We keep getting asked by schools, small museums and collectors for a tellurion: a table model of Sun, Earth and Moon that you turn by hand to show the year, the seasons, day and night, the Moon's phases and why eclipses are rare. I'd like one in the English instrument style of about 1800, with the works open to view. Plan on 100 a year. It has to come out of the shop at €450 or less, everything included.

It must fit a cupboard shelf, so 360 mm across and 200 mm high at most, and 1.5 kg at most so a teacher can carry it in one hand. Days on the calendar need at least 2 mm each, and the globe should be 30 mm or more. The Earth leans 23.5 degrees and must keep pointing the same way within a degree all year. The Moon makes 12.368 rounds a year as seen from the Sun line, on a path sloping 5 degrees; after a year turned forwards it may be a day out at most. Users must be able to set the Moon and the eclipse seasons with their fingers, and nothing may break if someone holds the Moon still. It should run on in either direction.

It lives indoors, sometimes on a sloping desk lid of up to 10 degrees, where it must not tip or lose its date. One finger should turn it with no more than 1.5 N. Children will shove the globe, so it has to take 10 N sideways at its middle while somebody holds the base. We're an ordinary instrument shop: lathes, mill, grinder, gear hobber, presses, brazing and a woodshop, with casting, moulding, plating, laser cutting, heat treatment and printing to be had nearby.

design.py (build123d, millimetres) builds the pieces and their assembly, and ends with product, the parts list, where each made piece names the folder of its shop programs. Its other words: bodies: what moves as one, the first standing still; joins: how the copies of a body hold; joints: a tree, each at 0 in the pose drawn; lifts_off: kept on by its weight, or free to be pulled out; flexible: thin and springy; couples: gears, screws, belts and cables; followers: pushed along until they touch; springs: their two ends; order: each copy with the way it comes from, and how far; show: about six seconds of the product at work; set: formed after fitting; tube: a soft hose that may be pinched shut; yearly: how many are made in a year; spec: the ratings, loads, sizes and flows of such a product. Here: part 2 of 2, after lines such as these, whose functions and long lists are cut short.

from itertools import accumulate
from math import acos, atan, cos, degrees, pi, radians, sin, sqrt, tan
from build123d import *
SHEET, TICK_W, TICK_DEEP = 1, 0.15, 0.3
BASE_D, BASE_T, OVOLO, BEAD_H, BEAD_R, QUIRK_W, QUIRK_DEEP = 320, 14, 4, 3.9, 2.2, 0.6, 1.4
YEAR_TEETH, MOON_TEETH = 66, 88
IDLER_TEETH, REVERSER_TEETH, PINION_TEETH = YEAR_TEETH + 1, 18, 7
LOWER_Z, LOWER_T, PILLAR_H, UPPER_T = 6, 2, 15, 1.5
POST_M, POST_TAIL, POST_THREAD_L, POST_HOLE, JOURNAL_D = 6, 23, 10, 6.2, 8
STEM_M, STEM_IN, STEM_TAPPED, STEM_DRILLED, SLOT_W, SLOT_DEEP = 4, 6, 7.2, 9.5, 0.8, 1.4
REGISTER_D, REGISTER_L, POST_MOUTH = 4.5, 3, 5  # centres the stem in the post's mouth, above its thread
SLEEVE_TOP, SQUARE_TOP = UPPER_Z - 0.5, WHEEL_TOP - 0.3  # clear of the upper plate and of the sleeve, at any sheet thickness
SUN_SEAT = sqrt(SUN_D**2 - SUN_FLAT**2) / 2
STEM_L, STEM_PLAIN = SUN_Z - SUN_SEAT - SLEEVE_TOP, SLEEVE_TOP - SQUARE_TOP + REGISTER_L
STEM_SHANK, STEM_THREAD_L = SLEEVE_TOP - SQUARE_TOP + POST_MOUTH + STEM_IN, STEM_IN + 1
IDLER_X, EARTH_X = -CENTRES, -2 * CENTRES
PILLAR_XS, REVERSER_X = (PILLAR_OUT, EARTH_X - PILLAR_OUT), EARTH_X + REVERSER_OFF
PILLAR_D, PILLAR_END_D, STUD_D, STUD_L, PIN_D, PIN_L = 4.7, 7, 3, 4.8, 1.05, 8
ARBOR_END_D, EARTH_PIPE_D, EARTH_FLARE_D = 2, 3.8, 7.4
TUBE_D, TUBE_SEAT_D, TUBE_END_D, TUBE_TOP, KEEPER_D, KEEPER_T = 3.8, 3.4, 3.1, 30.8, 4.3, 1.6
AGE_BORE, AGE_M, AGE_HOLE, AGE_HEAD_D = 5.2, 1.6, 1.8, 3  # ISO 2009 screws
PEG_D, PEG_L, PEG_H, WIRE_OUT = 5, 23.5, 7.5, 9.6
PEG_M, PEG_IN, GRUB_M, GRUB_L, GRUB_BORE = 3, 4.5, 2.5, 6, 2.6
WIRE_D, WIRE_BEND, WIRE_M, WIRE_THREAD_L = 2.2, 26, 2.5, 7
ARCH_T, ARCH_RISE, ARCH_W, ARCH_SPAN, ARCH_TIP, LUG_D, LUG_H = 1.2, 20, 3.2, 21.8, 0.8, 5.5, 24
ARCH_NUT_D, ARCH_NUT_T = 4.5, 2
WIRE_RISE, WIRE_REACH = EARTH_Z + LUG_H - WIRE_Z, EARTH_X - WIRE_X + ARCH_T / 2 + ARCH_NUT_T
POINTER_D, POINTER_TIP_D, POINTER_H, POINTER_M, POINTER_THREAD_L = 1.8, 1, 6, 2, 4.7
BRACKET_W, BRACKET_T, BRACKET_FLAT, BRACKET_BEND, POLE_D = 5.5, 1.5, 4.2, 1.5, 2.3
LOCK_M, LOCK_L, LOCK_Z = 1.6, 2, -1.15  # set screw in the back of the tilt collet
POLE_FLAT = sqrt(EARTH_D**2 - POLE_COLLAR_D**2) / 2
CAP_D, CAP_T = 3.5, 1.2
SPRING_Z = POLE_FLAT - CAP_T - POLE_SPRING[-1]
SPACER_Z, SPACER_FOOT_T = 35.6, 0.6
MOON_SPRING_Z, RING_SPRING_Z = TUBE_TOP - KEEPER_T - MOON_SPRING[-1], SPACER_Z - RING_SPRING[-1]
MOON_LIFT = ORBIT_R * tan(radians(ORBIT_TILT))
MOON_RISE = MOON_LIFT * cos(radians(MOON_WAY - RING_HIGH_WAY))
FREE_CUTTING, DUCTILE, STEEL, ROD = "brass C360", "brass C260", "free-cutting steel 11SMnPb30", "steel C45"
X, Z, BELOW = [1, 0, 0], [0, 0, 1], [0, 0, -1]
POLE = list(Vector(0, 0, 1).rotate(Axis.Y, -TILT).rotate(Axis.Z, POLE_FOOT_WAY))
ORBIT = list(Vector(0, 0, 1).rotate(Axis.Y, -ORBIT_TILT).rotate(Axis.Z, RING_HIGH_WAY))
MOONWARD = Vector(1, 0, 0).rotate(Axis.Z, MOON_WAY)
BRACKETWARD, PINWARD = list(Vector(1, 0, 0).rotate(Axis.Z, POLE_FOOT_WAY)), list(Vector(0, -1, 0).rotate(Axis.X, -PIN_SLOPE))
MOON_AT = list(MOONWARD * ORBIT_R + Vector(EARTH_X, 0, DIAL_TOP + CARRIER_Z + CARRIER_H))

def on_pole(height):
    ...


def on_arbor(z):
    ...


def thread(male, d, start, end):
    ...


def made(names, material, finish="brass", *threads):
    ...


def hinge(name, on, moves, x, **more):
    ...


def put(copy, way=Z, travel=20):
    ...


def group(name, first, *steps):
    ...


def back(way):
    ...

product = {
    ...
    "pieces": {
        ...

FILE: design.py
        **made("Post", FREE_CUTTING, "brass", thread(True, POST_M, [0, 0, -POST_TAIL], [0, 0, POST_THREAD_L - POST_TAIL]),
               thread(False, STEM_M, [0, 0, SQUARE_TOP - POST_MOUTH], [0, 0, SQUARE_TOP - POST_MOUTH - STEM_TAPPED])),

        **made("Sun stem", STEEL, "steel", thread(True, STEM_M, [0, 0, -STEM_SHANK], [0, 0, STEM_THREAD_L - STEM_SHANK]),
               thread(True, STEM_M, [0, 0, STEM_L + STEM_IN], [0, 0, STEM_L])),
        **made("Sun", FREE_CUTTING, "brass", thread(False, STEM_M, [0, 0, -SUN_SEAT], [0, 0, STEM_TAPPED - SUN_SEAT])),
        **made("Tilt collet", FREE_CUTTING, "brass", thread(False, LOCK_M, [BRACKET_W / 2, 0, LOCK_Z], [ARBOR_END_D / 2, 0, LOCK_Z])),
        **made("Peg", FREE_CUTTING, "brass", thread(True, PEG_M, [0, 0, -PEG_IN], [0, 0, 0])),
        **{name: piece | {"set": True} for name, piece in (
            made("Idler collet, Earth collet", DUCTILE) | made("Pinion stud", "cold-heading steel C10C", "blackened steel")
            | made("Peg pillar", DUCTILE, "brass", thread(False, PEG_M, [-PILLAR_D / 2, 0, PEG_H], [PILLAR_D / 2, 0, PEG_H]))
            | made("Pointer pillar", DUCTILE, "brass", thread(False, POINTER_M, [-PILLAR_D / 2, 0, POINTER_H], [PILLAR_D / 2, 0, POINTER_H]))).items()},
        **made("Pointer", "mild steel S235", "blackened steel", thread(True, POINTER_M, [0, 0, 0], [POINTER_THREAD_L, 0, 0])),
        **made("Support wire", DUCTILE, "brass", thread(True, WIRE_M, [WIRE_REACH, 0, WIRE_RISE], [WIRE_REACH - WIRE_THREAD_L, 0, WIRE_RISE])),
        **made("Arch", DUCTILE, "brass", thread(False, WIRE_M, [0, LUG_H, 0], [0, LUG_H, ARCH_T])),
        **made("Arch nut", FREE_CUTTING, "brass", thread(False, WIRE_M, [0, 0, 0], [0, 0, ARCH_NUT_T])),
        "Nut": {"bought": "ISO4032 M6", "finish": "brass"}, "Washer": {"bought": "ISO7089 M6", "finish": "brass"},
        "Set screw": {"bought": "ISO4026 M2.5x6"}, "Collet screw": {"bought": "ISO4026 M1.6x2"},
        "Flange screw": {"bought": "WOOD 2x10", "finish": "brass"},
        "Foot pad": {"bought": "self-adhesive rubber disc 10 x 1.5", "material": "rubber", "finish": "black rubber", "grams": 0.14},
        "Cross pin": {"bought": "clock taper pin 1:20, cut to 8", "material": "steel", "finish": "blackened steel", "grams": 0.05},
        "Dial screw": {"bought": "slotted countersunk screw ISO 2009 M1.6x2.5", "material": "brass", "finish": "brass", "grams": 0.05,
                       "threads": [thread(True, AGE_M, [0, 0, -SHEET], [0, 0, -SHEET - UPPER_T])]}},
    "bodies": {
        "stand": ["Base-1"],
        "arm": ["Lower plate-1", "Upper plate-1", "Pointer pillar-1", "Peg pillar-1", "Cross pin-1", "Cross pin-2", "Pointer-1", "Peg-1", "Set screw-1",
                "Support wire-1", "Arch-1", "Arch nut-1", "Pinion stud-1", "Age dial-1", "Dial screw-1", "Dial screw-2"],
        "idler": ["Idler arbor-1", "Idler collet-1", "Idler wheel-1", "Moon wheel-1"],
        "earth arbor": ["Earth arbor-1", "Earth collet-1", "Year wheel-1", "Ring spring-1", "Spacer-1", "Tilt collet-1", "Collet screw-1",
                        "Tilt bracket-1", "Polar pin-1", "Pole cap-1", "Pole spring-1"],
        "reverser": ["Reversing pinion-1"], "tube": ["Moon pinion-1", "Moon spring-1", "Keeper-1"], "globe": ["Earth-1"], "moon": ["Moon stem-1", "Moon-1"],
        "carrier": ["Moon collet-1", "Moon carrier-1", "Moon guide-1"], "ring": ["Ring collet-1", "Crossbar-1", "Orbit ring-1"]},
    "joins": [
        *[[f"Foot pad-{n}", f"Leg-{n}", "glue"] for n in (1, 2, 3)],
        *[[f"Leg-{n}", "Base-1", "glue"] for n in (1, 2, 3)], ["Calendar dial-1", "Base-1", "glue"], ["Moon-1", "Moon stem-1", "glue"],
        ["Pointer-1", "Pointer pillar-1", "glue"], ["Sun stem-1", "Post-1", "glue"],  # thread lock
        *[[a, b, "stake"] for a, b in (
            ("Pointer pillar-1", "Lower plate-1"), ("Peg pillar-1", "Lower plate-1"), ("Pinion stud-1", "Upper plate-1"),
            ("Idler collet-1", "Idler wheel-1"), ("Idler collet-1", "Moon wheel-1"), ("Earth collet-1", "Year wheel-1"))],
        *[[a, b, "press"] for a, b in (
            ("Cross pin-1", "Pointer pillar-1"), ("Cross pin-2", "Peg pillar-1"),
            ("Idler collet-1", "Idler arbor-1"), ("Earth collet-1", "Earth arbor-1"), ("Keeper-1", "Moon pinion-1"), ("Pole cap-1", "Polar pin-1"))],
        *[[a, b, "solder"] for a, b in (  # soft solder
            ("Moon carrier-1", "Moon collet-1"), ("Moon guide-1", "Moon carrier-1"),
            ("Crossbar-1", "Ring collet-1"), ("Orbit ring-1", "Crossbar-1"), ("Peg-1", "Peg pillar-1"))],
        ["Tilt bracket-1", "Tilt collet-1", "solder"], ["Polar pin-1", "Tilt bracket-1", "solder"]],  # silver solder, by torch

    "joints": [
        hinge("year", "stand", "arm", 0, holds_by=["Wave washer-1", "Lower plate-1"]),
        hinge("idler", "arm", "idler", IDLER_X), hinge("seasons", "arm", "earth arbor", EARTH_X),
        hinge("reverser", "arm", "reverser", REVERSER_X), hinge("month", "arm", "tube", EARTH_X),
        hinge("set moon", "tube", "carrier", EARTH_X, holds_by=["Moon spring-1", "Moon collet-1"]),
        hinge("set nodes", "earth arbor", "ring", EARTH_X, holds_by=["Ring spring-1", "Ring collet-1"]),
        hinge("day", "earth arbor", "globe", EARTH_X, at=on_pole(0), axis=POLE, holds_by=["Pole spring-1", "Earth-1"]),
        {"name": "latitude", "type": "slide", "on": "carrier", "moves": "moon", "at": MOON_AT, "axis": Z,
         "range": [-MOON_LIFT - MOON_RISE, MOON_LIFT - MOON_RISE], "lifts_off": True}],

    "couples": [
        {"follows": "idler", "drive": "year", "ratio": YEAR_TEETH / IDLER_TEETH, "between": ["Idler wheel-1", "Sun wheel-1"]},
        {"follows": "seasons", "drive": "idler", "ratio": -IDLER_TEETH / YEAR_TEETH, "between": ["Year wheel-1", "Idler wheel-1"]},
        {"follows": "reverser", "drive": "idler", "ratio": -MOON_TEETH / REVERSER_TEETH, "between": ["Reversing pinion-1", "Moon wheel-1"]},
        {"follows": "month", "drive": "reverser", "ratio": -REVERSER_TEETH / PINION_TEETH, "between": ["Moon pinion-1", "Reversing pinion-1"]}],
    "springs": [{"copy": "Pole spring-1", "from": ["globe", on_pole(SPRING_Z)], "to": ["earth arbor", on_pole(POLE_FLAT - CAP_T)]},
                {"copy": "Moon spring-1", "from": ["carrier", on_arbor(MOON_SPRING_Z)], "to": ["tube", on_arbor(TUBE_TOP - KEEPER_T)]},
                {"copy": "Ring spring-1", "from": ["ring", on_arbor(RING_SPRING_Z)], "to": ["earth arbor", on_arbor(SPACER_Z)]}],
    "followers": [{"joint": "latitude", "between": ["Moon stem-1", "Orbit ring-1"], "toward": -1}],
    "order": [
        {"put": ["Base-1"]}, put("Leg-1, Leg-2, Leg-3", BELOW), put("Foot pad-1, Foot pad-2, Foot pad-3", BELOW),
        put("Calendar dial-1"), put("Post-1", Z, 30),
        put("Washer-1", BELOW), put("Nut-1", BELOW), put("Flange screw-1, Flange screw-2, Flange screw-3"), put("Thrust washer-1"),
        group("frame", "Lower plate-1", put("Pointer pillar-1, Peg pillar-1"), put("Peg-1", back(X)), put("Pointer-1", X)), put("@frame"),
        put("Wave washer-1"), put("Sun wheel-1"), put("Sleeve-1"), put("Sun stem-1", Z, 30),
        group("earth arbor", "Earth collet-1", put("Year wheel-1", BELOW), put("Earth arbor-1", BELOW, 50)), put("@earth arbor"),
        group("idler", "Idler collet-1", put("Idler wheel-1", BELOW), put("Moon wheel-1"), put("Idler arbor-1")), put("@idler"),
        group("carrier", "Moon collet-1", put("Moon carrier-1"), put("Moon guide-1")),
        group("ring", "Ring collet-1", put("Crossbar-1", ORBIT), put("Orbit ring-1", ORBIT)),
        group("top works", "Upper plate-1", put("Reversing pinion-1", BELOW), put("Pinion stud-1", BELOW), put("Age dial-1"), put("Dial screw-1, Dial screw-2"),
              put("Moon pinion-1", BELOW), put("@carrier"), put("Moon spring-1"), put("Keeper-1"),
              put("@ring", back(MOONWARD), 70)),  # the ring is only held in the carrier's C until both are on the arbor
        put("@top works", Z, 45), put("Cross pin-1, Cross pin-2", PINWARD), put("Sun-1"), put("Ring spring-1"), put("Spacer-1"),
        group("globe", "Tilt collet-1", put("Tilt bracket-1"), put("Polar pin-1", POLE), put("Earth-1", POLE, 40),
              put("Pole spring-1", POLE), put("Pole cap-1", POLE)), put("@globe"), put("Collet screw-1", BRACKETWARD, 5),
        group("moon", "Moon stem-1", put("Moon-1")), put("@moon", Z, 25),
        group("arch", "Support wire-1", put("Arch-1", X), put("Arch nut-1", X)), put("@arch", Z, 30), put("Set screw-1", back(X))],
    "show": [{"move": {"year": 180}, "seconds": 5, "steady": True}, {"move": {"day": 360}, "seconds": 1.5}],
    "spec": {"size": [BASE_D, BASE_D, 168], "grams": 1150, "work": [{"drive": "year", "by": "finger", "out": "month", "travel": 12.368 * 360}]},
}
